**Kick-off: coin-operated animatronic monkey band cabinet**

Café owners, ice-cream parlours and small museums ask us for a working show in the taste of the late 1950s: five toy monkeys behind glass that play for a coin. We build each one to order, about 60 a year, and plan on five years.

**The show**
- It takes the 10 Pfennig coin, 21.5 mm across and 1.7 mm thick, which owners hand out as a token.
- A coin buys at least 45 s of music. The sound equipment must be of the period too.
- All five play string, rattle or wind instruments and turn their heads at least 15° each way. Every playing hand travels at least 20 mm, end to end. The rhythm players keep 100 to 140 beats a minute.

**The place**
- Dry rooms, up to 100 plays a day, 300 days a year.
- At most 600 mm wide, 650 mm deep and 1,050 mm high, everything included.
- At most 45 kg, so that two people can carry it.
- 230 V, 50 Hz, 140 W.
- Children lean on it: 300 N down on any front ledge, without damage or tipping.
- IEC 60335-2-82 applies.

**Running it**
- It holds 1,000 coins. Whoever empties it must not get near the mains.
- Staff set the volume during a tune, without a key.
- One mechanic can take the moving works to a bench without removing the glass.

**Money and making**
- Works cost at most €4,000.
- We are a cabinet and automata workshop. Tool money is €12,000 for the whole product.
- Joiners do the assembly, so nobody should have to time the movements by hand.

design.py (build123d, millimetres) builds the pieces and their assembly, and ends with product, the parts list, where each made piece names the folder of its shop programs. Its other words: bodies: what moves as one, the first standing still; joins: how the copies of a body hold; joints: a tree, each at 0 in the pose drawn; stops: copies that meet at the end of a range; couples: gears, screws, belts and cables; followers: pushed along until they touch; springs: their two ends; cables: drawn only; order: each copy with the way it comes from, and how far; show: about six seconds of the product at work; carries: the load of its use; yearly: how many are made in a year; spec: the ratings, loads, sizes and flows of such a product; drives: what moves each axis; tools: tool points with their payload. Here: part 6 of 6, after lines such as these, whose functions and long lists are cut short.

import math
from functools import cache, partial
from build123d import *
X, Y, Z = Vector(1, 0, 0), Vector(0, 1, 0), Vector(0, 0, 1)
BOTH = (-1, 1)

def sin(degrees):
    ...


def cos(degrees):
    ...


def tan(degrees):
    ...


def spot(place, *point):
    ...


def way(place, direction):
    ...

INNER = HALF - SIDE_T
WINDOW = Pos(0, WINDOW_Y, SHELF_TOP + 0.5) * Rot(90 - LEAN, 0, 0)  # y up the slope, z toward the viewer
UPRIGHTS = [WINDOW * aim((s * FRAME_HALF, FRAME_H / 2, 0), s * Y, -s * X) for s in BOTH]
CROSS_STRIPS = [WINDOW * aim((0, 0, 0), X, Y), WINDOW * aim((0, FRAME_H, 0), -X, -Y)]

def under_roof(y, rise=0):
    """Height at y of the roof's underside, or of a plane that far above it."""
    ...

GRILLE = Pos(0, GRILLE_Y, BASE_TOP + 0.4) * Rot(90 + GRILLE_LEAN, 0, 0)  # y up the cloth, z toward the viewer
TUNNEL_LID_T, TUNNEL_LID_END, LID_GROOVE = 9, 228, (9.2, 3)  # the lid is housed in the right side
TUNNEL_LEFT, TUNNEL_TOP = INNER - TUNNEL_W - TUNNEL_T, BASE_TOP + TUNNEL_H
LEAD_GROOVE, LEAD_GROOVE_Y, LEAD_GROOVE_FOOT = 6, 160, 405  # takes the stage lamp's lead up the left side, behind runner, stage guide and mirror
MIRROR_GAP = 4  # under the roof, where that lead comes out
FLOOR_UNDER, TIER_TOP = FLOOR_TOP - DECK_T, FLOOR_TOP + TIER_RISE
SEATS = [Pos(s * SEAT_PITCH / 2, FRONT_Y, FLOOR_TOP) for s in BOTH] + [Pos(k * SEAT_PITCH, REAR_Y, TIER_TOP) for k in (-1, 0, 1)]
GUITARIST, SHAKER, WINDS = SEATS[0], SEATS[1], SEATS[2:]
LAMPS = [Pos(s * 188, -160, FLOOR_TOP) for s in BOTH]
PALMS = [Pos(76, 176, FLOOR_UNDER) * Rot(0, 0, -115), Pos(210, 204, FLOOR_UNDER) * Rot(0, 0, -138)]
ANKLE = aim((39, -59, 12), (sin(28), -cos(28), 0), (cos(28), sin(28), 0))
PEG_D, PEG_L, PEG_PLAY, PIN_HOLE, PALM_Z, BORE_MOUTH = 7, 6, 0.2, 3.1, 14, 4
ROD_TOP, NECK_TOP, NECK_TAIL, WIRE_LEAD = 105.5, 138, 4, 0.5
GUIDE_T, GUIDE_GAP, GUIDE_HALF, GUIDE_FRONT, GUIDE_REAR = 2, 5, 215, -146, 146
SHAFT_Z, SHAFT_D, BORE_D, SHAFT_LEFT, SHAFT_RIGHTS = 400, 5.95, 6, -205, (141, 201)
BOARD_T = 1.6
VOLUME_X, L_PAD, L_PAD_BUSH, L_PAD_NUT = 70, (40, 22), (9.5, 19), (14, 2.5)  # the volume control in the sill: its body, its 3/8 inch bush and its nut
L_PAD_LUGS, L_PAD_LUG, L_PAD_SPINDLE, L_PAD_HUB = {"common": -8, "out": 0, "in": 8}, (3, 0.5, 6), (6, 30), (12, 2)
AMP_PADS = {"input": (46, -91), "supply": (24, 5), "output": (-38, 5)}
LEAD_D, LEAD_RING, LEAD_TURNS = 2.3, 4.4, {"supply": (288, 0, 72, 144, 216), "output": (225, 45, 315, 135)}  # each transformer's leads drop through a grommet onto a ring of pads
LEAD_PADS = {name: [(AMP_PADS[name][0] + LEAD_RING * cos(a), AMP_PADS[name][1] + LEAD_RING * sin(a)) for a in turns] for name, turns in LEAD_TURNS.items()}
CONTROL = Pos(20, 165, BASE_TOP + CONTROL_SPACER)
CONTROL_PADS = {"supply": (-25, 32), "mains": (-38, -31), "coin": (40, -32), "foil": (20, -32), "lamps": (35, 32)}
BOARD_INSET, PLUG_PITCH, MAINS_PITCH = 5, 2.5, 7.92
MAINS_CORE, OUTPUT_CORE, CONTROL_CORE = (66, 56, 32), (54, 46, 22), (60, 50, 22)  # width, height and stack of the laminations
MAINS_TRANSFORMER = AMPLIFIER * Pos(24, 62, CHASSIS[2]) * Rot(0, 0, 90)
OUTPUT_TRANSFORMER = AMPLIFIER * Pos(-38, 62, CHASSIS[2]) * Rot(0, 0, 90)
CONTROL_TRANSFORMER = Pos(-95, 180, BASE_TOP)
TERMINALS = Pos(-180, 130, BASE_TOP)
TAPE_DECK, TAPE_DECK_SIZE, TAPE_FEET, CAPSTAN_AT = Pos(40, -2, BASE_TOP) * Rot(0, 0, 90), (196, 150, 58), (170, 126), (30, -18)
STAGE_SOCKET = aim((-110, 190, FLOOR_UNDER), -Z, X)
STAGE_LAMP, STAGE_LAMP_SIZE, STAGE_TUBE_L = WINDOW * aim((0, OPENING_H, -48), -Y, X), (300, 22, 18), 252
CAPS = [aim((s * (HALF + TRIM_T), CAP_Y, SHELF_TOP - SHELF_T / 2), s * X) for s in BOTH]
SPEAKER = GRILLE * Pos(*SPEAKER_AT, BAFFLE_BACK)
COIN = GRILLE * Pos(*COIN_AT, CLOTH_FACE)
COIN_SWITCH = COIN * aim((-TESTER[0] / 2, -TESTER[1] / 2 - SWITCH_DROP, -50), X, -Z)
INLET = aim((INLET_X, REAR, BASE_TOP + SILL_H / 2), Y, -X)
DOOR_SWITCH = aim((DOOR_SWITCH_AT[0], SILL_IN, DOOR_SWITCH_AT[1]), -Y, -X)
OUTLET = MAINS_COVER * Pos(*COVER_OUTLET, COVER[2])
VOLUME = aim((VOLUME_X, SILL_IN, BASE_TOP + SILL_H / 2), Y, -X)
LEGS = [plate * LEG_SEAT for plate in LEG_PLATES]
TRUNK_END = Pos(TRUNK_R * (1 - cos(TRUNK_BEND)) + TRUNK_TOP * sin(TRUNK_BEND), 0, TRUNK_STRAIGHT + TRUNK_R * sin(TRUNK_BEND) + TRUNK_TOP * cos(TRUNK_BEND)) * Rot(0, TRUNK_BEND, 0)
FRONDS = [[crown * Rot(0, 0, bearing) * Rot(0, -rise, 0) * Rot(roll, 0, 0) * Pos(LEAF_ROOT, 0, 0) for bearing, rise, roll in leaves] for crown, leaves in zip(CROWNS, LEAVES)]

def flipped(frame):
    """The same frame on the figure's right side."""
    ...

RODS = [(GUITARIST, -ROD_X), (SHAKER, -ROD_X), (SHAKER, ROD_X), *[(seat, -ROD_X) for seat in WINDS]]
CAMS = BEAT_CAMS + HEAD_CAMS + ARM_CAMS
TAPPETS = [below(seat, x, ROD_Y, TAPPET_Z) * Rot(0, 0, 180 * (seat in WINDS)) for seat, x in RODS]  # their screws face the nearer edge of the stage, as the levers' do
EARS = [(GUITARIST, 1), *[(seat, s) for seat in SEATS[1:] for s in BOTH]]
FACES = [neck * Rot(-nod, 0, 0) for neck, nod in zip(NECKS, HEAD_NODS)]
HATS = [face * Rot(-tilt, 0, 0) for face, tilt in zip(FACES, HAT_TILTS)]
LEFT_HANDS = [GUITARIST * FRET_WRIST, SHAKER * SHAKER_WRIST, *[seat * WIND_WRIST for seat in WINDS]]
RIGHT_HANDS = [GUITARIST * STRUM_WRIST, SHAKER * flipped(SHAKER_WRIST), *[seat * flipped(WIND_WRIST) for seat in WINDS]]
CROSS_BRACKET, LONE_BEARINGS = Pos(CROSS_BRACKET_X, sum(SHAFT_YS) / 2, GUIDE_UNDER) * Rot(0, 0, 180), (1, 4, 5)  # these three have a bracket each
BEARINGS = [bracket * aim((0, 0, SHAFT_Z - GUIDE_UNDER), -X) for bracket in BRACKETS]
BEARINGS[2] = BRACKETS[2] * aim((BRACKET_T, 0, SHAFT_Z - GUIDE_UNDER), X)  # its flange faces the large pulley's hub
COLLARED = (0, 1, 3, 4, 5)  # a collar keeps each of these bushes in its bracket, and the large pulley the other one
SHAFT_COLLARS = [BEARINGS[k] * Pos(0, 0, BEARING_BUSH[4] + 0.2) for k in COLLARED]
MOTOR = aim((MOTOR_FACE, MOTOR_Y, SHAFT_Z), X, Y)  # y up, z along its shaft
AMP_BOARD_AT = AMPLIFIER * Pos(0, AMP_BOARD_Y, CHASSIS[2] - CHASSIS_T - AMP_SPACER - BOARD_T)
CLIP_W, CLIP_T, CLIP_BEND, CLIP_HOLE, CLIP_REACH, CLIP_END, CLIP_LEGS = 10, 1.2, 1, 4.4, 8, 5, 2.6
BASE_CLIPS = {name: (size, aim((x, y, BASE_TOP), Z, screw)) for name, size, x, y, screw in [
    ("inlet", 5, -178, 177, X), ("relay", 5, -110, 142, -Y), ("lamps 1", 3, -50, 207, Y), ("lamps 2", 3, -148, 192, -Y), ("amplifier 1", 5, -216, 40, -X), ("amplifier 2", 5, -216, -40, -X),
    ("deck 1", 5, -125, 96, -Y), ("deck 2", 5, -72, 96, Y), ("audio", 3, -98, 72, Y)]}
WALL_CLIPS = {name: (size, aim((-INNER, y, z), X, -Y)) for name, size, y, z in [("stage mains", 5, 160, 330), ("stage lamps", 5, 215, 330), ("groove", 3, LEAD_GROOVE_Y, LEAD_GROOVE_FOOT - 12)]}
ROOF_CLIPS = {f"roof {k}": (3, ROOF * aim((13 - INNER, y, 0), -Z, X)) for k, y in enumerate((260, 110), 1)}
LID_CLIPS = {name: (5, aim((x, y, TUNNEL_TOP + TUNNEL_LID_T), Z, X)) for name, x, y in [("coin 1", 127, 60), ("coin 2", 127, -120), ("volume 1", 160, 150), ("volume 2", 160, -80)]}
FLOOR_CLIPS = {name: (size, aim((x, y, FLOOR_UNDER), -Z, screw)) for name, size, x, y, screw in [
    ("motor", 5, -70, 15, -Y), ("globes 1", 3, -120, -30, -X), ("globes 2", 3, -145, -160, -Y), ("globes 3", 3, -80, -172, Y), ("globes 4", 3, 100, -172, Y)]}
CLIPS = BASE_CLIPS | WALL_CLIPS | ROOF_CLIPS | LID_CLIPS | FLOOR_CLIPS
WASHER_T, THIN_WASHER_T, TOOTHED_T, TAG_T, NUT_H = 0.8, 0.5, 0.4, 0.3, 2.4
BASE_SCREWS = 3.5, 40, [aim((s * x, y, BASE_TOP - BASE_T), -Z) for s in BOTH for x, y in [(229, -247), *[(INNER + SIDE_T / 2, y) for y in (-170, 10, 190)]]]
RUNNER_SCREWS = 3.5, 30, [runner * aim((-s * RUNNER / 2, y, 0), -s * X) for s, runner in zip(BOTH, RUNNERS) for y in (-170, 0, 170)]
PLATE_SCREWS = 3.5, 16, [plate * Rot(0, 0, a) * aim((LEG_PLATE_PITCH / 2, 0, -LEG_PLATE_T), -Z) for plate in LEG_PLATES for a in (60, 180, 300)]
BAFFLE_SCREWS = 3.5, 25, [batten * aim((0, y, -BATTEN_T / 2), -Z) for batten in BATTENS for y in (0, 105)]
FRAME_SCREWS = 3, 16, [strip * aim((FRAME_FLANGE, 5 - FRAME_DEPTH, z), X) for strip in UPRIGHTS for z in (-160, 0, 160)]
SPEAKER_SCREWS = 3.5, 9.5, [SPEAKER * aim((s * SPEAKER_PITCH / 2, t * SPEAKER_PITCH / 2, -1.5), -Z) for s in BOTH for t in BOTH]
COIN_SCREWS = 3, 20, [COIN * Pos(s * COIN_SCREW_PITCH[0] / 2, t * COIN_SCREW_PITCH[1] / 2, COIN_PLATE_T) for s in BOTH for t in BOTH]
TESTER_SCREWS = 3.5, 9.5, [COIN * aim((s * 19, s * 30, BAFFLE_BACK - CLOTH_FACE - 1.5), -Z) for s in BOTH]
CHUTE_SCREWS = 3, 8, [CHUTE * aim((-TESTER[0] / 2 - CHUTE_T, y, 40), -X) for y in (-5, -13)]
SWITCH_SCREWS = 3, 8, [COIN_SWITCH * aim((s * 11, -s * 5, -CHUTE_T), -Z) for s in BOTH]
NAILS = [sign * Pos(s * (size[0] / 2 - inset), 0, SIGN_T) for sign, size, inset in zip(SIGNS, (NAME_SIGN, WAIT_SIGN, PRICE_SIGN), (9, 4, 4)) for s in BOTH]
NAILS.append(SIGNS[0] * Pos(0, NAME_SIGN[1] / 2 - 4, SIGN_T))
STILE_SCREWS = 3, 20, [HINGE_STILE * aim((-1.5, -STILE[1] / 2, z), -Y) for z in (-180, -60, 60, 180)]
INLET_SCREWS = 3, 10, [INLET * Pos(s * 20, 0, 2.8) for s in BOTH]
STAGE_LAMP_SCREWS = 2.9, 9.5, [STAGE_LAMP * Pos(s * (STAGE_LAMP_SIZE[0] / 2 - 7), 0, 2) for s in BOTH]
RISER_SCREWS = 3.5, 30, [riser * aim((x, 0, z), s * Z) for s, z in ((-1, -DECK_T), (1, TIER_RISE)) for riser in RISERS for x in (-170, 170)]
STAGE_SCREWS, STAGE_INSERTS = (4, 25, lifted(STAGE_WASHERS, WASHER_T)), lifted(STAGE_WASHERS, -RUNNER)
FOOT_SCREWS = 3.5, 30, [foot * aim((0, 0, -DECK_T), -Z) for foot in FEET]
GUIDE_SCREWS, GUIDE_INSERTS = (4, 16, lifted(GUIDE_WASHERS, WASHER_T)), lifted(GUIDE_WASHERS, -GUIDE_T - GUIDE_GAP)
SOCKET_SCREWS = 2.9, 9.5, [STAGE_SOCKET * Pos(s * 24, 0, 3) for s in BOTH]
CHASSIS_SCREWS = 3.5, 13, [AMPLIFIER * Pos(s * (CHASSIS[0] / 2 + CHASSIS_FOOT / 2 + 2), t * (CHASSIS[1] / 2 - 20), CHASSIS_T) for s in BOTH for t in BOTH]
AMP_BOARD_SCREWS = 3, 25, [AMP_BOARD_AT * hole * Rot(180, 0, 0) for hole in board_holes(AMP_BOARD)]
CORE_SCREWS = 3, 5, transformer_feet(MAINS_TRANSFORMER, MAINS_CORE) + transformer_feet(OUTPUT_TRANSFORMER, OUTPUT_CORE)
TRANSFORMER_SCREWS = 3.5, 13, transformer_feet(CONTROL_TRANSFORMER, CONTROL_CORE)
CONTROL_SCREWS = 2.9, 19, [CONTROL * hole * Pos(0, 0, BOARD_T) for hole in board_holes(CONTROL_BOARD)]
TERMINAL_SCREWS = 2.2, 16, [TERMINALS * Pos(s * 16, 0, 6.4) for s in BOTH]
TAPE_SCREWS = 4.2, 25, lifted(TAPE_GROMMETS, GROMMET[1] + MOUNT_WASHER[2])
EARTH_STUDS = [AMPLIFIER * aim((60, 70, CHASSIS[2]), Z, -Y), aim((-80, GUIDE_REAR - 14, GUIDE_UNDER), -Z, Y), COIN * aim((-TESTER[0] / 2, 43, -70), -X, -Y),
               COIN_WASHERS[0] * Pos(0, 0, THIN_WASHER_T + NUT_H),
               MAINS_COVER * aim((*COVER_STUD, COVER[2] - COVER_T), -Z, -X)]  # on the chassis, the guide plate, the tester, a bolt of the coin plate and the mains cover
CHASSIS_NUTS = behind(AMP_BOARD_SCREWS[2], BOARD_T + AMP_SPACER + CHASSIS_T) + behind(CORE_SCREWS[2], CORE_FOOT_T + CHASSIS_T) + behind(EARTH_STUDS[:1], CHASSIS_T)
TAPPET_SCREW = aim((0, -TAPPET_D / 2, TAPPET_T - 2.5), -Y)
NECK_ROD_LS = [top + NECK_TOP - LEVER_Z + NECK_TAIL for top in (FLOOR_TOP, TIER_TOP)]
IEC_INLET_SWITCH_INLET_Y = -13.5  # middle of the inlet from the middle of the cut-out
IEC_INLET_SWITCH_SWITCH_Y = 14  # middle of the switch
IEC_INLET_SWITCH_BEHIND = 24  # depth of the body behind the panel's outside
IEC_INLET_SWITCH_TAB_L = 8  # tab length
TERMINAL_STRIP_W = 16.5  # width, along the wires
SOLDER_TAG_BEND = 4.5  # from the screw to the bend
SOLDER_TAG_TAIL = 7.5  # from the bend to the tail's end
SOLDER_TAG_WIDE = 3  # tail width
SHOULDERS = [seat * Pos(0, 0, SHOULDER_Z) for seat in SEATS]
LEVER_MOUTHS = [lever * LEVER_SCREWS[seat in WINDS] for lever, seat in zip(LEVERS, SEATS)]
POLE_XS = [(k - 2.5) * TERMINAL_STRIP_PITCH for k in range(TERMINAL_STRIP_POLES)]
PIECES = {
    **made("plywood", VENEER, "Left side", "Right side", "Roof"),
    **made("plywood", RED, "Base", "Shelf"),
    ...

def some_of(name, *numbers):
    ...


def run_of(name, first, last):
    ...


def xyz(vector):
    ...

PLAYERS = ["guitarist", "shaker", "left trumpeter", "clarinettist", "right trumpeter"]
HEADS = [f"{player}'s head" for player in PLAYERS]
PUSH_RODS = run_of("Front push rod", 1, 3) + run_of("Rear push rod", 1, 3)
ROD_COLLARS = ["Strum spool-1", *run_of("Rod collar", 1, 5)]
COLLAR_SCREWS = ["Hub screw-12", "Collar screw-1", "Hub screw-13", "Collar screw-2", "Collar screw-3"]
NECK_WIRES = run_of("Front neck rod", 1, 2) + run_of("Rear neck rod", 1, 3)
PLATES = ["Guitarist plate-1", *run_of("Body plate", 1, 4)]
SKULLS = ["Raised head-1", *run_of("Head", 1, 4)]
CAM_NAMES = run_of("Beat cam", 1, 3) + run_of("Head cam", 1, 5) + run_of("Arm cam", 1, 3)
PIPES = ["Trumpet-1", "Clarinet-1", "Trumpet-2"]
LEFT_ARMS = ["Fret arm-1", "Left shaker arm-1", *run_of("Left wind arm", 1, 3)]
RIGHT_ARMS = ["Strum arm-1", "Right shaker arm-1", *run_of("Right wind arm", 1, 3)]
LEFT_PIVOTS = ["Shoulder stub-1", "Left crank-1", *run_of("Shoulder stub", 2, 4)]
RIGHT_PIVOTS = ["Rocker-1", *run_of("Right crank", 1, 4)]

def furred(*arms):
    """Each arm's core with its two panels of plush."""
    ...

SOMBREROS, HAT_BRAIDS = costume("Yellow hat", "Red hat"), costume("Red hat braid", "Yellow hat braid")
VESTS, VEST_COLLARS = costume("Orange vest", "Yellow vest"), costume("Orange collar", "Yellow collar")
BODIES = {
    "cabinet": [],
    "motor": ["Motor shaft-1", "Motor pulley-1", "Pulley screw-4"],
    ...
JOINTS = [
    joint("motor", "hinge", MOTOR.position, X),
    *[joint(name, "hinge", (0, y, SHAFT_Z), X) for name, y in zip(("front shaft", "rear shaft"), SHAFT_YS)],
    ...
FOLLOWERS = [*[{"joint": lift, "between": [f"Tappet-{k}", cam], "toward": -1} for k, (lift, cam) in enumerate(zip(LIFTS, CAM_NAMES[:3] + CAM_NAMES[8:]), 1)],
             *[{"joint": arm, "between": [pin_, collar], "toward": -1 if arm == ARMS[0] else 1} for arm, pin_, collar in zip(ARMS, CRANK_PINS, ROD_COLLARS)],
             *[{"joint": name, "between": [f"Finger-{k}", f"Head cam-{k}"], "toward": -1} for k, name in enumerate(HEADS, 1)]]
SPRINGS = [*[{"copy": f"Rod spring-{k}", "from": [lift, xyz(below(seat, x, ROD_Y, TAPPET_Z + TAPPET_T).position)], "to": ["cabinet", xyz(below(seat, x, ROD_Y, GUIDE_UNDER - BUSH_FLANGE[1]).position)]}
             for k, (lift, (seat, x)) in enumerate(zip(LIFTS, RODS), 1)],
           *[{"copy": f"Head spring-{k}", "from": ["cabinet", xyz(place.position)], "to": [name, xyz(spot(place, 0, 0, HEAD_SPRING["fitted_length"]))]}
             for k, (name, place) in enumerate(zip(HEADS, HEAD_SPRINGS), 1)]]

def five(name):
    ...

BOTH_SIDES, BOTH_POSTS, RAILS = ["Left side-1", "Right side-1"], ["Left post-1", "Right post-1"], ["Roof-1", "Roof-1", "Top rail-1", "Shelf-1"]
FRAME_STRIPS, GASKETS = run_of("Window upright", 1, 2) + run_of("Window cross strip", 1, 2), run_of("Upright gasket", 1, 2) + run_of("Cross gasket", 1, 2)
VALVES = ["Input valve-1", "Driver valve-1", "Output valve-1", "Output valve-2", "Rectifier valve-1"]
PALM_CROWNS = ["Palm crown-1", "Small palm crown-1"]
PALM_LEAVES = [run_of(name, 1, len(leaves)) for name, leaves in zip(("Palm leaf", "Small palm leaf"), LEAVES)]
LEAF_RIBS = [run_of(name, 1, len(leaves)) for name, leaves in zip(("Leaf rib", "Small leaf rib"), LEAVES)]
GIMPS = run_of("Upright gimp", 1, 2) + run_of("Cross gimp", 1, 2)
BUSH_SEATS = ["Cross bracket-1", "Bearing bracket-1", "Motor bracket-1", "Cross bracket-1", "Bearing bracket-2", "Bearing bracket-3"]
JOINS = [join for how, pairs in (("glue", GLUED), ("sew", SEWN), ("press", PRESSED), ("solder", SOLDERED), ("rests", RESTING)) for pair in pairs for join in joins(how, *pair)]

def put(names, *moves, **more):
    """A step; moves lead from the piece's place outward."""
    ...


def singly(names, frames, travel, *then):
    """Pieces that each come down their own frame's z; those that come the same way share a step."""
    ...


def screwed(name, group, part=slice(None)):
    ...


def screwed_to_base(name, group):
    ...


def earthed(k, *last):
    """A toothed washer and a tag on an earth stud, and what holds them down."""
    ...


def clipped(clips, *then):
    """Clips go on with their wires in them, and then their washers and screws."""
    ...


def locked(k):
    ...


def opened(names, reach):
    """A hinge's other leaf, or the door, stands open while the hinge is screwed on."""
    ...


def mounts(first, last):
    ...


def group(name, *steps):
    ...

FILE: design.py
def figure(k):
    """One monkey, built on the bench: its groups, and last the group that is the whole. Its plush is wrapped round each core and stitched shut."""
    n, player, seat = k + 1, PLAYERS[k], SEATS[k]
    rods = [j for j, (place, _) in enumerate(RODS) if place is seat]
    left, right = f"{player}'s left arm", f"{player}'s right arm"
    aside = [group(HEADS[k], put(SKULLS[k]), put(f"Head plush-{n}", in_place="wound"), put(f"Face mask-{n}", way(FACES[k], -Y) * 20), put(f"Beard-{n}", way(FACES[k], -Y) * 25),
                   put(run_of("Eye", 2 * n - 1, 2 * n), way(FACES[k], -Y) * 20), put(SOMBREROS[k], way(HATS[k], Z) * 30), put(HAT_BRAIDS[k], way(HATS[k], Z) * 40))]
    for name, arm, hand, wrist, pin_no in ((left, LEFT_ARMS[k], f"Left hand-{n}", LEFT_HANDS[k], 3), (right, RIGHT_ARMS[k], f"Right hand-{n}", RIGHT_HANDS[k], 2)):
        rattle = [put(f"Palm pin-{pin_no}", way(wrist, Y) * 30), put(f"Maraca-{pin_no - 1}", way(wrist, Y) * 30)] if seat is SHAKER else []
        aside.append(group(name, put(arm), *[put(panel, in_place="wound") for panel in furred(arm)[1:]], put(hand, way(wrist, Z) * 20), *rattle))
    steps = [put(PLATES[k]), put(run_of("Seat nut", 2 * n - 1, 2 * n), Z * 10, Y * -40), *[put(f"Shoulder bush-{j}", X * -s * 12, Y * -40) for j, (place, s) in enumerate(EARS, 1) if place is seat]]
    if seat is GUITARIST:
        aside += [group("rocker", put("Rocker-1"), put(["Rocker hub-1", "Rocker pin-1"], Y * -10)), group("guitar", put("Guitar body-1"), put("Guitar neck-1", Y * 10))]
        steps += [put("Rocker nut-1", Y * 10), put("Rocker sleeve-1", Y * -40), put("@rocker", Y * -40), put("Rocker screw-1", Y * -40)]
    else:
        steps.append(put(RIGHT_PIVOTS[k], X * 26, Y * -40))
    if seat is SHAKER:
        steps.append(put(LEFT_PIVOTS[k], X * -26, Z * -20, Y * -40, turn={"at": xyz(SHOULDERS[k].position), "axis": xyz(X), "angle": 90}))
    else:
        steps.append(put(LEFT_PIVOTS[k], X * 20))
    steps += [put([name for j in rods for name in (ROD_COLLARS[j], f"Stop collar-{j + 1}")], Y * -30), put([PUSH_RODS[j] for j in rods], Z * -(ROD_TOP + 2)),
              put([name for j in rods for name in some_of("Rod collar screw", j + 1, j + 7)], Y * -10),
              put(f"Chest shell-{n}", Y * -50), put(f"Back shell-{n}", Y * 40), put(run_of("Shell screw", 2 * n - 1, 2 * n), Y * 45),
              put([f"Left shank-{n}", f"Right shank-{n}"], Y * -40), put(f"Lap plush-{n}", in_place="wound"),
              put(f"Left foot-{n}", way(ANKLE, Z) * 20), put(f"Right foot-{n}", way(flipped(ANKLE), Z) * 20),
              put(VESTS[k], in_place="wound"), put(VEST_COLLARS[k], Z * 20), put(f"Collar braid-{n}", Z * 20), put(f"Front braid-{n}", Y * -60),
              put(NECK_WIRES[k], Z * (NECK_ROD_LS[seat in WINDS] - 20)), put("@" + HEADS[k], Z * 45)]
    if seat is GUITARIST:
        steps += [put("Guitar stay-1", Y * -60), put("@guitar", Y * -60), put("@" + left, X * 60), put("Palm pin-1", Y * -50), put("@" + right, X * -70)]
    elif seat is SHAKER:
        steps += [put("@" + left, X * 60), put("@" + right, X * -60)]
    else:
        steps += [put("@" + left, X * 60), put(f"Grip pin-{k - 1}", X * -70), put(PIPES[k - 2], X * -70), put("@" + right, X * -70)]
    return [*aside, group(player, *steps)]


def threaded_shaft(k):
    """A camshaft with its cams, brackets and collars, slid on from its right end in turn."""
    parts = [(CAMS[j].position.X, f"@cam {j + 1}", f"Hub screw-{j + 1}", CAMS[j]) for j in (range(5), range(5, 11))[k]]
    parts += [(SHAFT_COLLARS[j].position.X, f"Shaft collar-{j + 1}", COLLAR_SCREWS[j], SHAFT_COLLARS[j]) for j, bearing in enumerate(COLLARED) if bearing // 3 == k]
    parts += [(BEARINGS[j].position.X, f"@bearing {j + 1}", None, None) for j in LONE_BEARINGS if j // 3 == k]
    steps = [put(("Front camshaft-1", "Rear camshaft-1")[k])]
    for x, name, screw, place in sorted(parts, key=lambda part: part[0]):
        steps.append(put(name, X * (SHAFT_RIGHTS[k] - x + 25)))
        if screw:
            steps.append(put(screw, way(place, X) * 30))
    return group(("front shaft", "rear shaft")[k], *steps)


OUT, GRILLE_OUT, REARWARD = way(WINDOW, Z), way(GRILLE, Z), Y * 520
OVER_SILL = Z * 150, REARWARD
ORDER = [
    put("Left side-1"), put(some_of("Dowel", 1, 2, 3, 4, 11, 12), X * 15), put("Roof-1", X * 25), put("Top rail-1", X * 480), put(["Shelf-1", "Back panel-1"], X * 25),
    put(some_of("Dowel", 5, 6, 7, 8, 13, 14), X * 40), put("Right side-1", X * 20), put(run_of("Dowel", 9, 10), Z * -20), put(BOTH_POSTS, Z * -260),
    put("Base-1", Z * -10), *screwed("Base screw", BASE_SCREWS),
    put(["Left runner-1", "Right runner-1"], REARWARD), *screwed("Runner screw", RUNNER_SCREWS), put(run_of("Stage guide", 1, 2), REARWARD),
    put("Box stop-1", X * -30, Y * -80), put("Box guide-1", -REARWARD), put("Box lid-1", X * -30, -REARWARD), put("Door stop-1", Y * 40), put(run_of("Baffle batten", 1, 2), Y * -60),
    put(["Shelf trim-1", "Base trim-1"], REARWARD * -1.1), put(["Shelf bead-1", "Base bead-1"], REARWARD * -1.1), *singly(run_of("Trim cap", 1, 2), CAPS, 20),
    put(run_of("Side trim", 1, 2), Vector(0, -60, 60)), put(run_of("Side bead", 1, 2), Vector(0, -60, 60)),
    put(run_of("Leg plate", 1, 4), Z * -20), *screwed("Leg plate screw", PLATE_SCREWS),
    *[group(f"leg {k}", put(f"Leg-{k}"), put(f"Ferrule-{k}", way(leg, -Z) * 30), put(f"Leg stud-{k}", way(leg, Z) * 35)) for k, leg in enumerate(LEGS, 1)],
    *[put(f"@leg {k}", way(leg, -Z) * 15) for k, leg in enumerate(LEGS, 1)],
    group("window", put("Pane-1"), *[put(name, way(place, -X) * 20) for names in (GASKETS, FRAME_STRIPS) for name, place in zip(names, UPRIGHTS + CROSS_STRIPS)]),
    put("@window", OUT * 120), put(run_of("Window packer", 1, 2), OUT * 60), *screwed("Frame screw", FRAME_SCREWS),
    put("Side mirror-1", X * 30, REARWARD + Z * -64), put("Side mirror-2", X * -30, REARWARD + Z * -64),
    put(["Stage lamp base-1", "Stage lamp tube-1"], Z * -80, REARWARD), *screwed("Stage lamp screw", STAGE_LAMP_SCREWS), *clipped(WALL_CLIPS | ROOF_CLIPS, REARWARD),
    group("coin tester", put(["Coin tester-1", "Reject button-1"]), put("Coin chute-1", GRILLE_OUT * -80), *screwed("Chute screw", CHUTE_SCREWS), *earthed(3)),
    group("coin plate", put("Coin plate-1"), put("Coin bail-1", GRILLE_OUT * 20)),
    group("grille", put("Baffle-1"), put("Grille cloth-1", GRILLE_OUT * 10), put(run_of("Upright bead", 1, 2), GRILLE_OUT * 10), put(run_of("Cross bead", 1, 2), GRILLE_OUT * 10),
          put(GIMPS[:2], GRILLE_OUT * 10), put(GIMPS[2:], GRILLE_OUT * 10), put(run_of("Gimp nail", 1, 4), GRILLE_OUT * 15),
          put(["Name sign-1", "Wait sign-1", "Price sign-1"], GRILLE_OUT * 10), put(run_of("Sign nail", 1, len(NAILS)), GRILLE_OUT * 12),
          put(["Speaker basket-1", "Speaker cone-1"], GRILLE_OUT * -10), *screwed("Speaker screw", SPEAKER_SCREWS),
          put("@coin tester", GRILLE_OUT * -40), *screwed("Tester screw", TESTER_SCREWS),
          put(["Coin switch-1", "Trip wire-1"], way(COIN, -Y) * 60), *screwed("Coin switch screw", SWITCH_SCREWS),
          put("@coin plate", GRILLE_OUT * 20), *screwed("Coin plate screw", COIN_SCREWS),
          put(run_of("Coin plate washer", 1, 4), GRILLE_OUT * -100), put(run_of("Coin plate nut", 1, 4), GRILLE_OUT * -100), *earthed(4, "Earth nut-1")),
    put("@grille", Y * -160), *screwed("Baffle screw", BAFFLE_SCREWS), *clipped(BASE_CLIPS | LID_CLIPS, REARWARD),
    group("amplifier board", put("Amplifier board-1"), put(five("Valve socket"), Z * 15), put(run_of("Amplifier spacer", 1, 6), Z * 15)),
    group("amplifier", put("Amplifier chassis-1"), *singly(run_of("Chassis nut", 1, 11), CHASSIS_NUTS, 50), put(run_of("Chassis grommet", 1, 2), Z * 15),
          put("@amplifier board", Z * -50), *screwed("Amplifier board screw", AMP_BOARD_SCREWS),
          put(["Mains transformer-1", "Output transformer-1"], Z * 10), *screwed("Transformer screw", CORE_SCREWS), *earthed(1), put(VALVES, Z * 80)),
    put("@amplifier", *OVER_SILL), *screwed_to_base("Chassis screw", CHASSIS_SCREWS),
    group("tape deck", put(["Tape deck-1", "Capstan-1"]), put(mounts(4, 7), Z * -20), put("Tape cartridge-1", Z * 30)),
    put("@tape deck", *OVER_SILL), put(run_of("Mount washer", 4, 7), *OVER_SILL), *screwed_to_base("Deck screw", TAPE_SCREWS),
    put("Door switch-1", Y * -30, *OVER_SILL), put(run_of("Door switch screw", 1, 2), Y * -20, *OVER_SILL),
    put(["Mains inlet-1", "Mains rocker-1"], Y * 45), *screwed("Inlet screw", INLET_SCREWS),
    group("mains cover", put("Mains cover-1"), put("Cover nut-1", Y * -10), put("Cover grommet-1", Y * -10), *earthed(5, "Earth screw-4")),
    put("@mains cover", *OVER_SILL), put(run_of("Cover screw", 1, 2), Y * -20, *OVER_SILL),
    put(["Volume control-1", "Volume spindle-1"], Y * -35, *OVER_SILL), put("Volume nut-1", Y * 20), put("Volume knob-1", Y * 20),
    put("Control transformer-1", *OVER_SILL), *screwed_to_base("Control transformer screw", TRANSFORMER_SCREWS),
    put(run_of("Control spacer", 1, 4), *OVER_SILL), put("Control board-1", *OVER_SILL), *screwed_to_base("Control board screw", CONTROL_SCREWS),
    put(["Terminal housing-1", "Terminal tubes-1", "Terminal clamps-1"], *OVER_SILL), *screwed_to_base("Terminal strip screw", TERMINAL_SCREWS),
    *[step for k in range(5) for step in figure(k)],
    *[group(name.lower(), put(name), put(rib_, way(frond, Z) * 10)) for k in (0, 1) for name, rib_, frond in zip(PALM_LEAVES[k], LEAF_RIBS[k], FRONDS[k])],
    *[group(f"palm crown {k + 1}", put(PALM_CROWNS[k]), *[put("@" + name.lower(), way(frond, X) * 20) for name, frond in zip(PALM_LEAVES[k], FRONDS[k])]) for k in (0, 1)],
    group("tier", put("Tier deck-1"), put(run_of("Riser", 1, 2), Z * -10), *screwed("Riser screw", RISER_SCREWS, slice(4, 8)), put("Tier grass-1", Z * 10)),
    group("guide plate", put("Guide plate-1"), put(["Guide nut-1", *run_of("Bracket nut", 1, 14)], Z * 15), put(run_of("Guide bush", 1, 11), Z * -15), *earthed(2),
          put(five("Post nut"), Z * -10), put(five("Spring post"), Z * -25), put(run_of("Post nut", 6, 10), Z * 10),
          put(run_of("Guide spacer", 1, 6), Z * 10)),
    *[group(f"lever {k}", put(f"Head lever-{k}"), put(f"Finger-{k}", Z * -10)) for k in range(1, 6)],
    *[group(f"cam {k}", put(f"Cam hub-{k}"), put(name, way(cam, -Z) * 10)) for k, (name, cam) in enumerate(zip(CAM_NAMES, CAMS), 1)],
    *[group(f"bearing {j + 1}", put(BUSH_SEATS[j]), put(f"Bearing bush-{j + 1}", way(BEARINGS[j], Z) * 10)) for j in LONE_BEARINGS],
    group("cross bracket", put("Cross bracket-1"), put(some_of("Bearing bush", 1, 4), X * 10)),
    threaded_shaft(0), threaded_shaft(1),
    group("motor", put("Motor bracket-1"), put("Bearing bush-3", X * 10), put(mounts(1, 3), X * 15), put(["Gear motor-1", "Motor shaft-1"], X * -80), put(run_of("Mount washer", 1, 3), X * 40),
          put(run_of("Motor screw", 1, 3), X * 55)),
    group("stage", put("Stage floor-1"), put(run_of("Guide insert", 1, 6) + run_of("Stage insert", 1, 2), Z * -12), put(run_of("Stage foot", 1, 4), Z * -10), *screwed("Foot screw", FOOT_SCREWS),
          put("@tier", Z * 50), *screwed("Riser screw", RISER_SCREWS, slice(4)), put("Floor grass-1", Z * 10, Y * -220), put("Riser grass-1", Y * -220),
          put("Stage socket-1", Z * -110), *screwed("Socket screw", SOCKET_SCREWS), *clipped(FLOOR_CLIPS),
          put("@guide plate", Z * -120), put(run_of("Guide washer", 1, 6), Z * -100), *screwed("Guide screw", GUIDE_SCREWS),
          *[put("@" + player, Z * 220) for player in PLAYERS],  # one at a time, each rod into its funnel
          put(run_of("Seat washer", 1, 10), Z * -190), put(run_of("Seat screw", 1, 10), Z * -200),
          put(run_of("Lamp holder", 1, 2), Z * 40), put(run_of("Lamp nut", 1, 2), Z * -15), put(run_of("Lamp fringe", 1, 2), Z * 40), put(["Yellow globe-1", "Orange globe-1"], Z * 40),
          put(run_of("Palm trunk", 1, 2), Z * 90), *[put(f"@palm crown {k + 1}", way(palm * TRUNK_END, Z) * 100) for k, palm in list(enumerate(PALMS))[::-1]],
          put([f"@lever {k}" for k in range(1, 6)], Z * -100), *singly(five("Lever screw"), LEVER_MOUTHS, 120), put(five("Head spring"), Z * -100),
          put(run_of("Rod spring", 1, 6), Z * -100), put(run_of("Tappet", 1, 6), Z * -100), *singly(run_of("Tappet screw", 1, 6), [tappet * TAPPET_SCREW for tappet in TAPPETS], 130),
          put("@front shaft", Y * -12, Z * -100), put("@rear shaft", Y * -12, Z * -100), put(some_of("Bracket screw", 3, 4, 9, 10, 11, 12), Z * -10),
          put("@cross bracket", X * -30, Z * -100), put(some_of("Bracket screw", 1, 2, 7, 8), Z * -10), put("@motor", X * 30, Z * -100), put(some_of("Bracket screw", 5, 6, 13, 14), Z * -10),
          put(["Shaft pulley-1", "Motor pulley-1"], X * 100), put(run_of("Cross pulley", 1, 2), X * -50), put(run_of("Pulley screw", 1, 4), Z * -50),
          put(["Motor belt-1", "Cross belt-1"], in_place="wound")),  # the endless belts are stretched over the pulleys' rims
    put("@stage", REARWARD), put(run_of("Stage washer", 1, 2), Z * -30, Y * 60), *screwed("Stage screw", STAGE_SCREWS), put("Stage plug-1", Z * -15, Y * 80),
    group("cash drawer", put("Cash box-1"), put("Box front-1", Y * 10), put("Knob screw-1", Y * -30), put("Box knob-1", Y * 10), *locked(2)),
    put("@cash drawer", REARWARD),  # drawer and door go in unlocked
    group("door", put("Door-1"), put(["Hinge stile-1", "Corner strip-1", "Backdrop-1"], Y * -30), *screwed("Stile screw", STILE_SCREWS), *locked(1),
          put(run_of("Fixed leaf", 1, 3) + run_of("Moving leaf", 1, 3), X * 10), put(run_of("Hinge screw", 7, 12), X * 12, aside=opened(run_of("Fixed leaf", 1, 3), Y * 40))),
    put("@door", Y * 45), put(run_of("Hinge screw", 1, 6), X * -18, Y * 60, aside=opened(BODIES["door"] + BODIES["lock"], Y * 200)),
]


# ---------------------------------------------------------------- wiring, all of it
def lead(d, colour, *points):
    """A wire in straight runs between the points, with round corners."""
    points = [Vector(point) for point in points]
    runs = [(b - a).normalized() for a, b in zip(points, points[1:])]
    through = [(points[0], runs[0])]
    for corner, before, after in zip(points[1:-1], runs, runs[1:]):
        back = 3.4 * d * tan(before.get_angle(after) / 2)
        through += [(corner - before * back, before), (corner + after * back, after)]
    return {"d": d, "finish": f"{colour} plastic", "through": [["cabinet", xyz(point), xyz(run)] for point, run in [*through, (points[-1], runs[-1])]]}


def loom(d, colours, starts, route, ends, first=0):
    """Cores side by side through the clips and points of a route; a start or end is a terminal and the point that its wire makes for."""
    cores = []
    for k, (colour, start, end) in enumerate(zip(colours, starts, ends)):
        points = list(start)
        for stop in route:
            points += in_clip(*CLIPS[stop], points[-1], d, first + k) if isinstance(stop, str) else [Vector(stop) + Vector(1, 1, 1) * k * 0.8 * d]
        cores.append(lead(d, colour, *points, *end[::-1]))
    return cores


def in_clip(size, frame, last, d, seat):
    """Where a core that comes from last enters and leaves a clip, in that seat along its wall."""
    s, r = math.copysign(1, way(frame, Y).dot(frame.position - last)), (size - d) / 2
    turn = 2 * seat * math.degrees(math.asin(d / 2 / r))
    return [spot(frame, s * r * cos(turn), s * t * (CLIP_W / 2 + 4 * d), size / 2 + CLIP_T + r * sin(turn)) for t in BOTH]


def tags(place, points, out, length=16):
    return [(spot(place, *point), spot(place, *point) + way(place, out) * length) for point in points]


def poles(side, *colours):
    return tags(TERMINALS, [(POLE_XS[POLES.index(colour)], side * (TERMINAL_STRIP_W / 2 - 2), 3.4) for colour in colours], Y * side, 20)


def earth_tag(k, out=X, length=16):
    return tags(EARTH_STUDS[k], [(SOLDER_TAG_BEND + SOLDER_TAG_TAIL - SOLDER_TAG_WIDE / 2, 0, TOOTHED_T + TAG_T + 0.5)], out, length)


def stage_tags(*colours):
    """The cores that leave the stage's socket, in the gap over the guide plate."""
    return tags(STAGE_SOCKET, [(PLUG_XS[colour], 8, GUIDE_GAP / 2) for colour in colours], Y, 140)


def plug_tags(*colours):
    return tags(STAGE_SOCKET, [(PLUG_XS[colour], 0, 30) for colour in colours], Z, 20)


def holder_tags(lamp, x, drop):
    return tags(lamp, [(x, s, 8) for s in BOTH], -Z, drop)


def pads(place, centre, pitch, rise):
    return tags(place, [(centre[0] + s * pitch / 2, centre[1], BOARD_T) for s in BOTH], Z, rise)


def inlet_tabs(*points):
    return tags(INLET, [(x, y, -IEC_INLET_SWITCH_BEHIND - IEC_INLET_SWITCH_TAB_L) for x, y in points], -Z, 12)


def winding(place, core, side, pitch=8):
    return tags(place, [(s * pitch / 2, side * (core[2] / 2 + 10), core[1] / 2) for s in BOTH], Y * side, 14)


def volume_lugs(*names):
    return tags(VOLUME, [(L_PAD_LUGS[name], L_PAD[0] / 4, -L_PAD[1] - L_PAD_LUG[2]) for name in names], -Z, 14)


def flying_leads(name, place, core, colours):
    """A transformer's own leads, each from the end of its core to its pad; those that go further leave higher."""
    face = spot(place, -core[0] / 2, 0, core[1] / 2)
    ends = [(spot(AMP_BOARD_AT, x, y, BOARD_T), face.Z + AMP_PADS[name][1] - y) for x, y in LEAD_PADS[name]]
    return [lead(LEAD_D, colour, (end.X, face.Y, z), (end.X, end.Y, z), end) for colour, (end, z) in zip(colours, ends)]


MAINS_D, THIN_D = 2, 1.4
LIVE, NEUTRAL, EARTH, SWITCHED, LOW = "brown", "blue", "green", "black", ("red", "white")
FEED, SUPPLY = (EARTH, NEUTRAL, SWITCHED), (NEUTRAL, LIVE)
POLES = (*LOW, *FEED, LIVE)
PLUG_XS = {colour: 5 * (k - 2.5) for k, colour in enumerate((*LOW, None, *FEED[::-1]))}  # an empty pole parts 12 V from the mains
PIN_Y, ROCKER_Y = IEC_INLET_SWITCH_INLET_Y, IEC_INLET_SWITCH_SWITCH_Y
DOOR_IN, DOOR_OUT = tags(DOOR_SWITCH, [(11, y, 10) for y in (-14, -4)], X), tags(DOOR_SWITCH, [(x, -20, 17) for x in (-4, 4)], Z, 12)  # both poles, since the plug fits either way round
TO_WALL = [(10 - INNER, 104, 200), (4 - INNER, 205, 220), "stage lamps"]
LID_TOP = TUNNEL_TOP + TUNNEL_LID_T
TO_COIN = [(108, 108, LID_TOP + 6), "coin 1", "coin 2"]
TO_OUTLET = [spot(OUTLET, 0, 3, -16), "inlet"]
IN_GROOVE, OVER_MIRROR = -INNER - LEAD_GROOVE / 2 - 1, under_roof(LEAD_GROOVE_Y, 1.5 - MIRROR_GAP)
UP_GROOVE = ["groove", *[(x, LEAD_GROOVE_Y - 1, z) for x, z in [(IN_GROOVE, LEAD_GROOVE_FOOT + 18), (IN_GROOVE, OVER_MIRROR), (13 - INNER, OVER_MIRROR)]]]
CABLES = [
    *loom(MAINS_D, SUPPLY, inlet_tabs((7, PIN_Y - 2), (-7, PIN_Y - 2)), [], inlet_tabs((4, ROCKER_Y - 3.5), (-4, ROCKER_Y - 3.5))),
    *loom(MAINS_D, SUPPLY, inlet_tabs((4, ROCKER_Y + 3.5), (-4, ROCKER_Y + 3.5)), [(-184, 207, 266)], DOOR_IN),
    *loom(MAINS_D, SUPPLY, DOOR_OUT, [(-166, 210, 222), *TO_OUTLET], poles(1, *SUPPLY)),
    *loom(MAINS_D, [EARTH], inlet_tabs((0, PIN_Y + 2)), TO_OUTLET, poles(1, EARTH), 2),
    *loom(MAINS_D, [EARTH], inlet_tabs((0, PIN_Y + 2)), [], earth_tag(4)),
    *loom(MAINS_D, SUPPLY, poles(1, *SUPPLY), [], winding(CONTROL_TRANSFORMER, CONTROL_CORE, -1)),
    *loom(MAINS_D, (LIVE, SWITCHED), poles(1, LIVE, SWITCHED), ["relay", (-55, 138, 226)], pads(CONTROL, CONTROL_PADS["mains"], MAINS_PITCH, 30)),
    *loom(THIN_D, LOW, winding(CONTROL_TRANSFORMER, CONTROL_CORE, 1), [], pads(CONTROL, CONTROL_PADS["supply"], PLUG_PITCH, 30)),
    *loom(THIN_D, LOW, pads(CONTROL, CONTROL_PADS["lamps"], PLUG_PITCH, 30), [(30, 212, 220), (-10, 211, 193), "lamps 1", (-105, 205, 192), (-124, 194, 192), "lamps 2", (-168, 189, 205), (-194, 186, 205)], poles(1, *LOW)),
    *loom(MAINS_D, FEED[1:], poles(-1, *FEED[1:]), [(-212, 72, 194), "amplifier 1", "amplifier 2", (-216, -104, 258)], winding(MAINS_TRANSFORMER, MAINS_CORE, -1), 1),
    *loom(MAINS_D, [EARTH], poles(-1, EARTH), [(-215, 75, 194), "amplifier 1", "amplifier 2", (-212, -72, 238)], earth_tag(0)),
    *loom(MAINS_D, FEED, poles(-1, *FEED), ["deck 1", "deck 2", (-46, 90, 204)], tags(TAPE_DECK, [(-40, 50, z) for z in (22, 27, 32)], Y, 34)),
    *loom(MAINS_D, FEED, poles(1, *FEED), [(-215, 160, 265), "stage mains", (-135, 172, 382)], plug_tags(*FEED)),

    *loom(MAINS_D, FEED, stage_tags(*FEED), ["motor", (-5, 14, 395)], tags(MOTOR, [(23, -15, -56), (0, -38, -64), (0, -30, -64)], -Z, 30)),
    *loom(MAINS_D, [EARTH], tags(STAGE_SOCKET, [(PLUG_XS[EARTH], 8, GUIDE_GAP / 2)], Y, 10), [], earth_tag(1)),
    *loom(THIN_D, LOW, poles(-1, *LOW), [*TO_WALL, (-185, 200, 382)], plug_tags(*LOW)),
    *loom(THIN_D, LOW, stage_tags(*LOW), ["globes 1", (-120, -160, FLOOR_UNDER - 3), "globes 2", (-172, -160, 432)], holder_tags(LAMPS[0], 1, 40)),
    *loom(THIN_D, LOW, holder_tags(LAMPS[0], -1, 46), [(-130, -172, 436), "globes 3", "globes 4", (165, -164, 434)], holder_tags(LAMPS[1], 0, 40)),
    *loom(THIN_D, LOW, poles(-1, *LOW), [*TO_WALL, *UP_GROOVE, "roof 1", "roof 2"],
          tags(STAGE_LAMP, [(x, -STAGE_LAMP_SIZE[1] / 2, 4) for x in (-128, -124)], -Y, 30), 2),
    *loom(THIN_D, LOW, pads(CONTROL, CONTROL_PADS["coin"], PLUG_PITCH, 30), [*TO_COIN, (126, -246, LID_TOP + 3)], tags(COIN_SWITCH, [(-22, y, 5) for y in (-4, 4)], -X, 8)),
    *loom(MAINS_D, [EARTH], poles(-1, EARTH), ["deck 1", "deck 2", (-40, 114, 194), (90, 114, 194), *TO_COIN, (96, -225, LID_TOP + 5)], earth_tag(3), 3),
    *loom(MAINS_D, [EARTH], earth_tag(3, Z, 30), [], earth_tag(2)),
    *loom(THIN_D, LOW, tags(TAPE_DECK, [(70, y, 70) for y in (2, -2)], X, 30), [], pads(CONTROL, CONTROL_PADS["foil"], PLUG_PITCH, 50)),
    *loom(THIN_D, ("grey", "grey"), tags(TAPE_DECK, [(x, 55, 70) for x in (56, 60)], Y, 16), [(-55, 72, 240), "audio", (-140, 78, 210)],  # screened
          tags(AMP_BOARD_AT, [(AMP_PADS["input"][0] + s * PLUG_PITCH / 2, AMP_PADS["input"][1], BOARD_T + 3) for s in BOTH], -Y, 34)),
    *flying_leads("supply", MAINS_TRANSFORMER, MAINS_CORE, ("red", "red", "black", "yellow", "yellow")),
    *flying_leads("output", OUTPUT_TRANSFORMER, OUTPUT_CORE, ("blue", "red", "brown", "black")),
    *loom(THIN_D, LOW, volume_lugs("in", "common"), [(108, 190, LID_TOP + 5), (160, 186, LID_TOP + 4), "volume 1", "volume 2", (156, -104, LID_TOP + 12), (100, -108, LID_TOP + 12)],
          winding(OUTPUT_TRANSFORMER, OUTPUT_CORE, 1)),
    *loom(THIN_D, LOW, volume_lugs("out", "common"), [(108, 184, LID_TOP + 5), (160, 180, LID_TOP + 4), "volume 1", "volume 2", (156, -110, LID_TOP + 16), (-10, -160, 340)],
          tags(SPEAKER, [(s * 8, 50, -38.75) for s in BOTH], -Z, 30), 2),
]

product = {
    "name": "Bimbo-Baby coin-operated monkey band",
    "yearly": 60,
    "pieces": PIECES,
    "bodies": BODIES,
    "joins": JOINS,
    "joints": JOINTS,
    "couples": [{"follows": "front shaft", "drive": "motor", "between": ["Shaft pulley-1", "Motor pulley-1"], "belt": "Motor belt-1"},
                {"follows": "rear shaft", "drive": "front shaft", "between": ["Cross pulley-2", "Cross pulley-1"], "belt": "Cross belt-1"}],
    "followers": FOLLOWERS,
    "springs": SPRINGS,
    "stops": [{"joint": "door", "at": 0, "between": ["Door-1", "Door stop-1"]}, {"joint": "cash drawer", "at": 0, "between": ["Cash box-1", "Box stop-1"]}],
    "drives": [{"joint": "motor", "by": ["Gear motor-1", "Motor shaft-1"], "rated": 0.8, "peak": 0.95, "speed": 540},
               {"joint": "capstan", "by": ["Tape deck-1", "Capstan-1"], "rated": 0.02, "peak": 0.03, "speed": 3670}],
    "tools": [{"on": hand, "at": xyz(spot(place, 0, 0, PALM_Z)), "payload_kg": 0.02} for hand, place in [*zip(five("Right hand"), RIGHT_HANDS), ("Left hand-2", LEFT_HANDS[1])]],
    # Supply rails, and what each one feeds:
    #   230 V 0.9 A, from the inlet through its 1.6 A slow fuse, its two-pole switch and the two-pole door switch: the control transformer, and the run relay's contact.
    #   230 V switched, 0.8 A, from the run relay (12 A): gear motor (50 W, through the stage plug), tape player (15 W), amplifier's transformer (55 W).
    #   12 V 1.6 A, from the control transformer, fused on the control board: timer, two relay coils, and through the lamp relay two globes and the stage lamp (11 W).
    #   300 V 90 mA and 6.3 V 3.2 A, from the amplifier's transformer, fused on its board with 160 mA and 4 A slow: the five valves.
    # Inputs of the control board: the coin switch starts the timer (90 s), which holds the run and lamp relays; the tape's foil (25 long) gives the timer one pulse, which ends the play sooner.
    # The tape has 15 s of leader while the valves warm up, and 50 s of tune. The door switch and the mains switch cut both motors.
    # The volume control lies between output transformer and speaker (7 V at most), and is turned from outside while the tune plays.
    # With the door open only the inlet and the door switch's inputs are live, and both lie under the mains cover.
    # Earth goes to the mains cover, the amplifier's chassis, the tape player, the gear motor, the guide plate, the coin plate and the coin tester;
    #   the amplifier's 0 V, and with it the speaker, is bonded to the chassis by the spacer next to its input.
    "cables": CABLES,
    "order": ORDER,
    "show": [{"move": {"coin trip": 50}, "seconds": 0.2}, {"move": {"coin trip": 0}, "seconds": 0.2}, {"light": True, "seconds": 0.6},
             {"move": {"motor": 2700, "capstan": 18360}, "seconds": 5, "steady": True}],
    "carries": [{"on": ["Shelf-1"], "newtons": 300}],  # a child leans on the shelf
    "spec": {"grams": 35000, "volts": 230, "watts": 140},
}
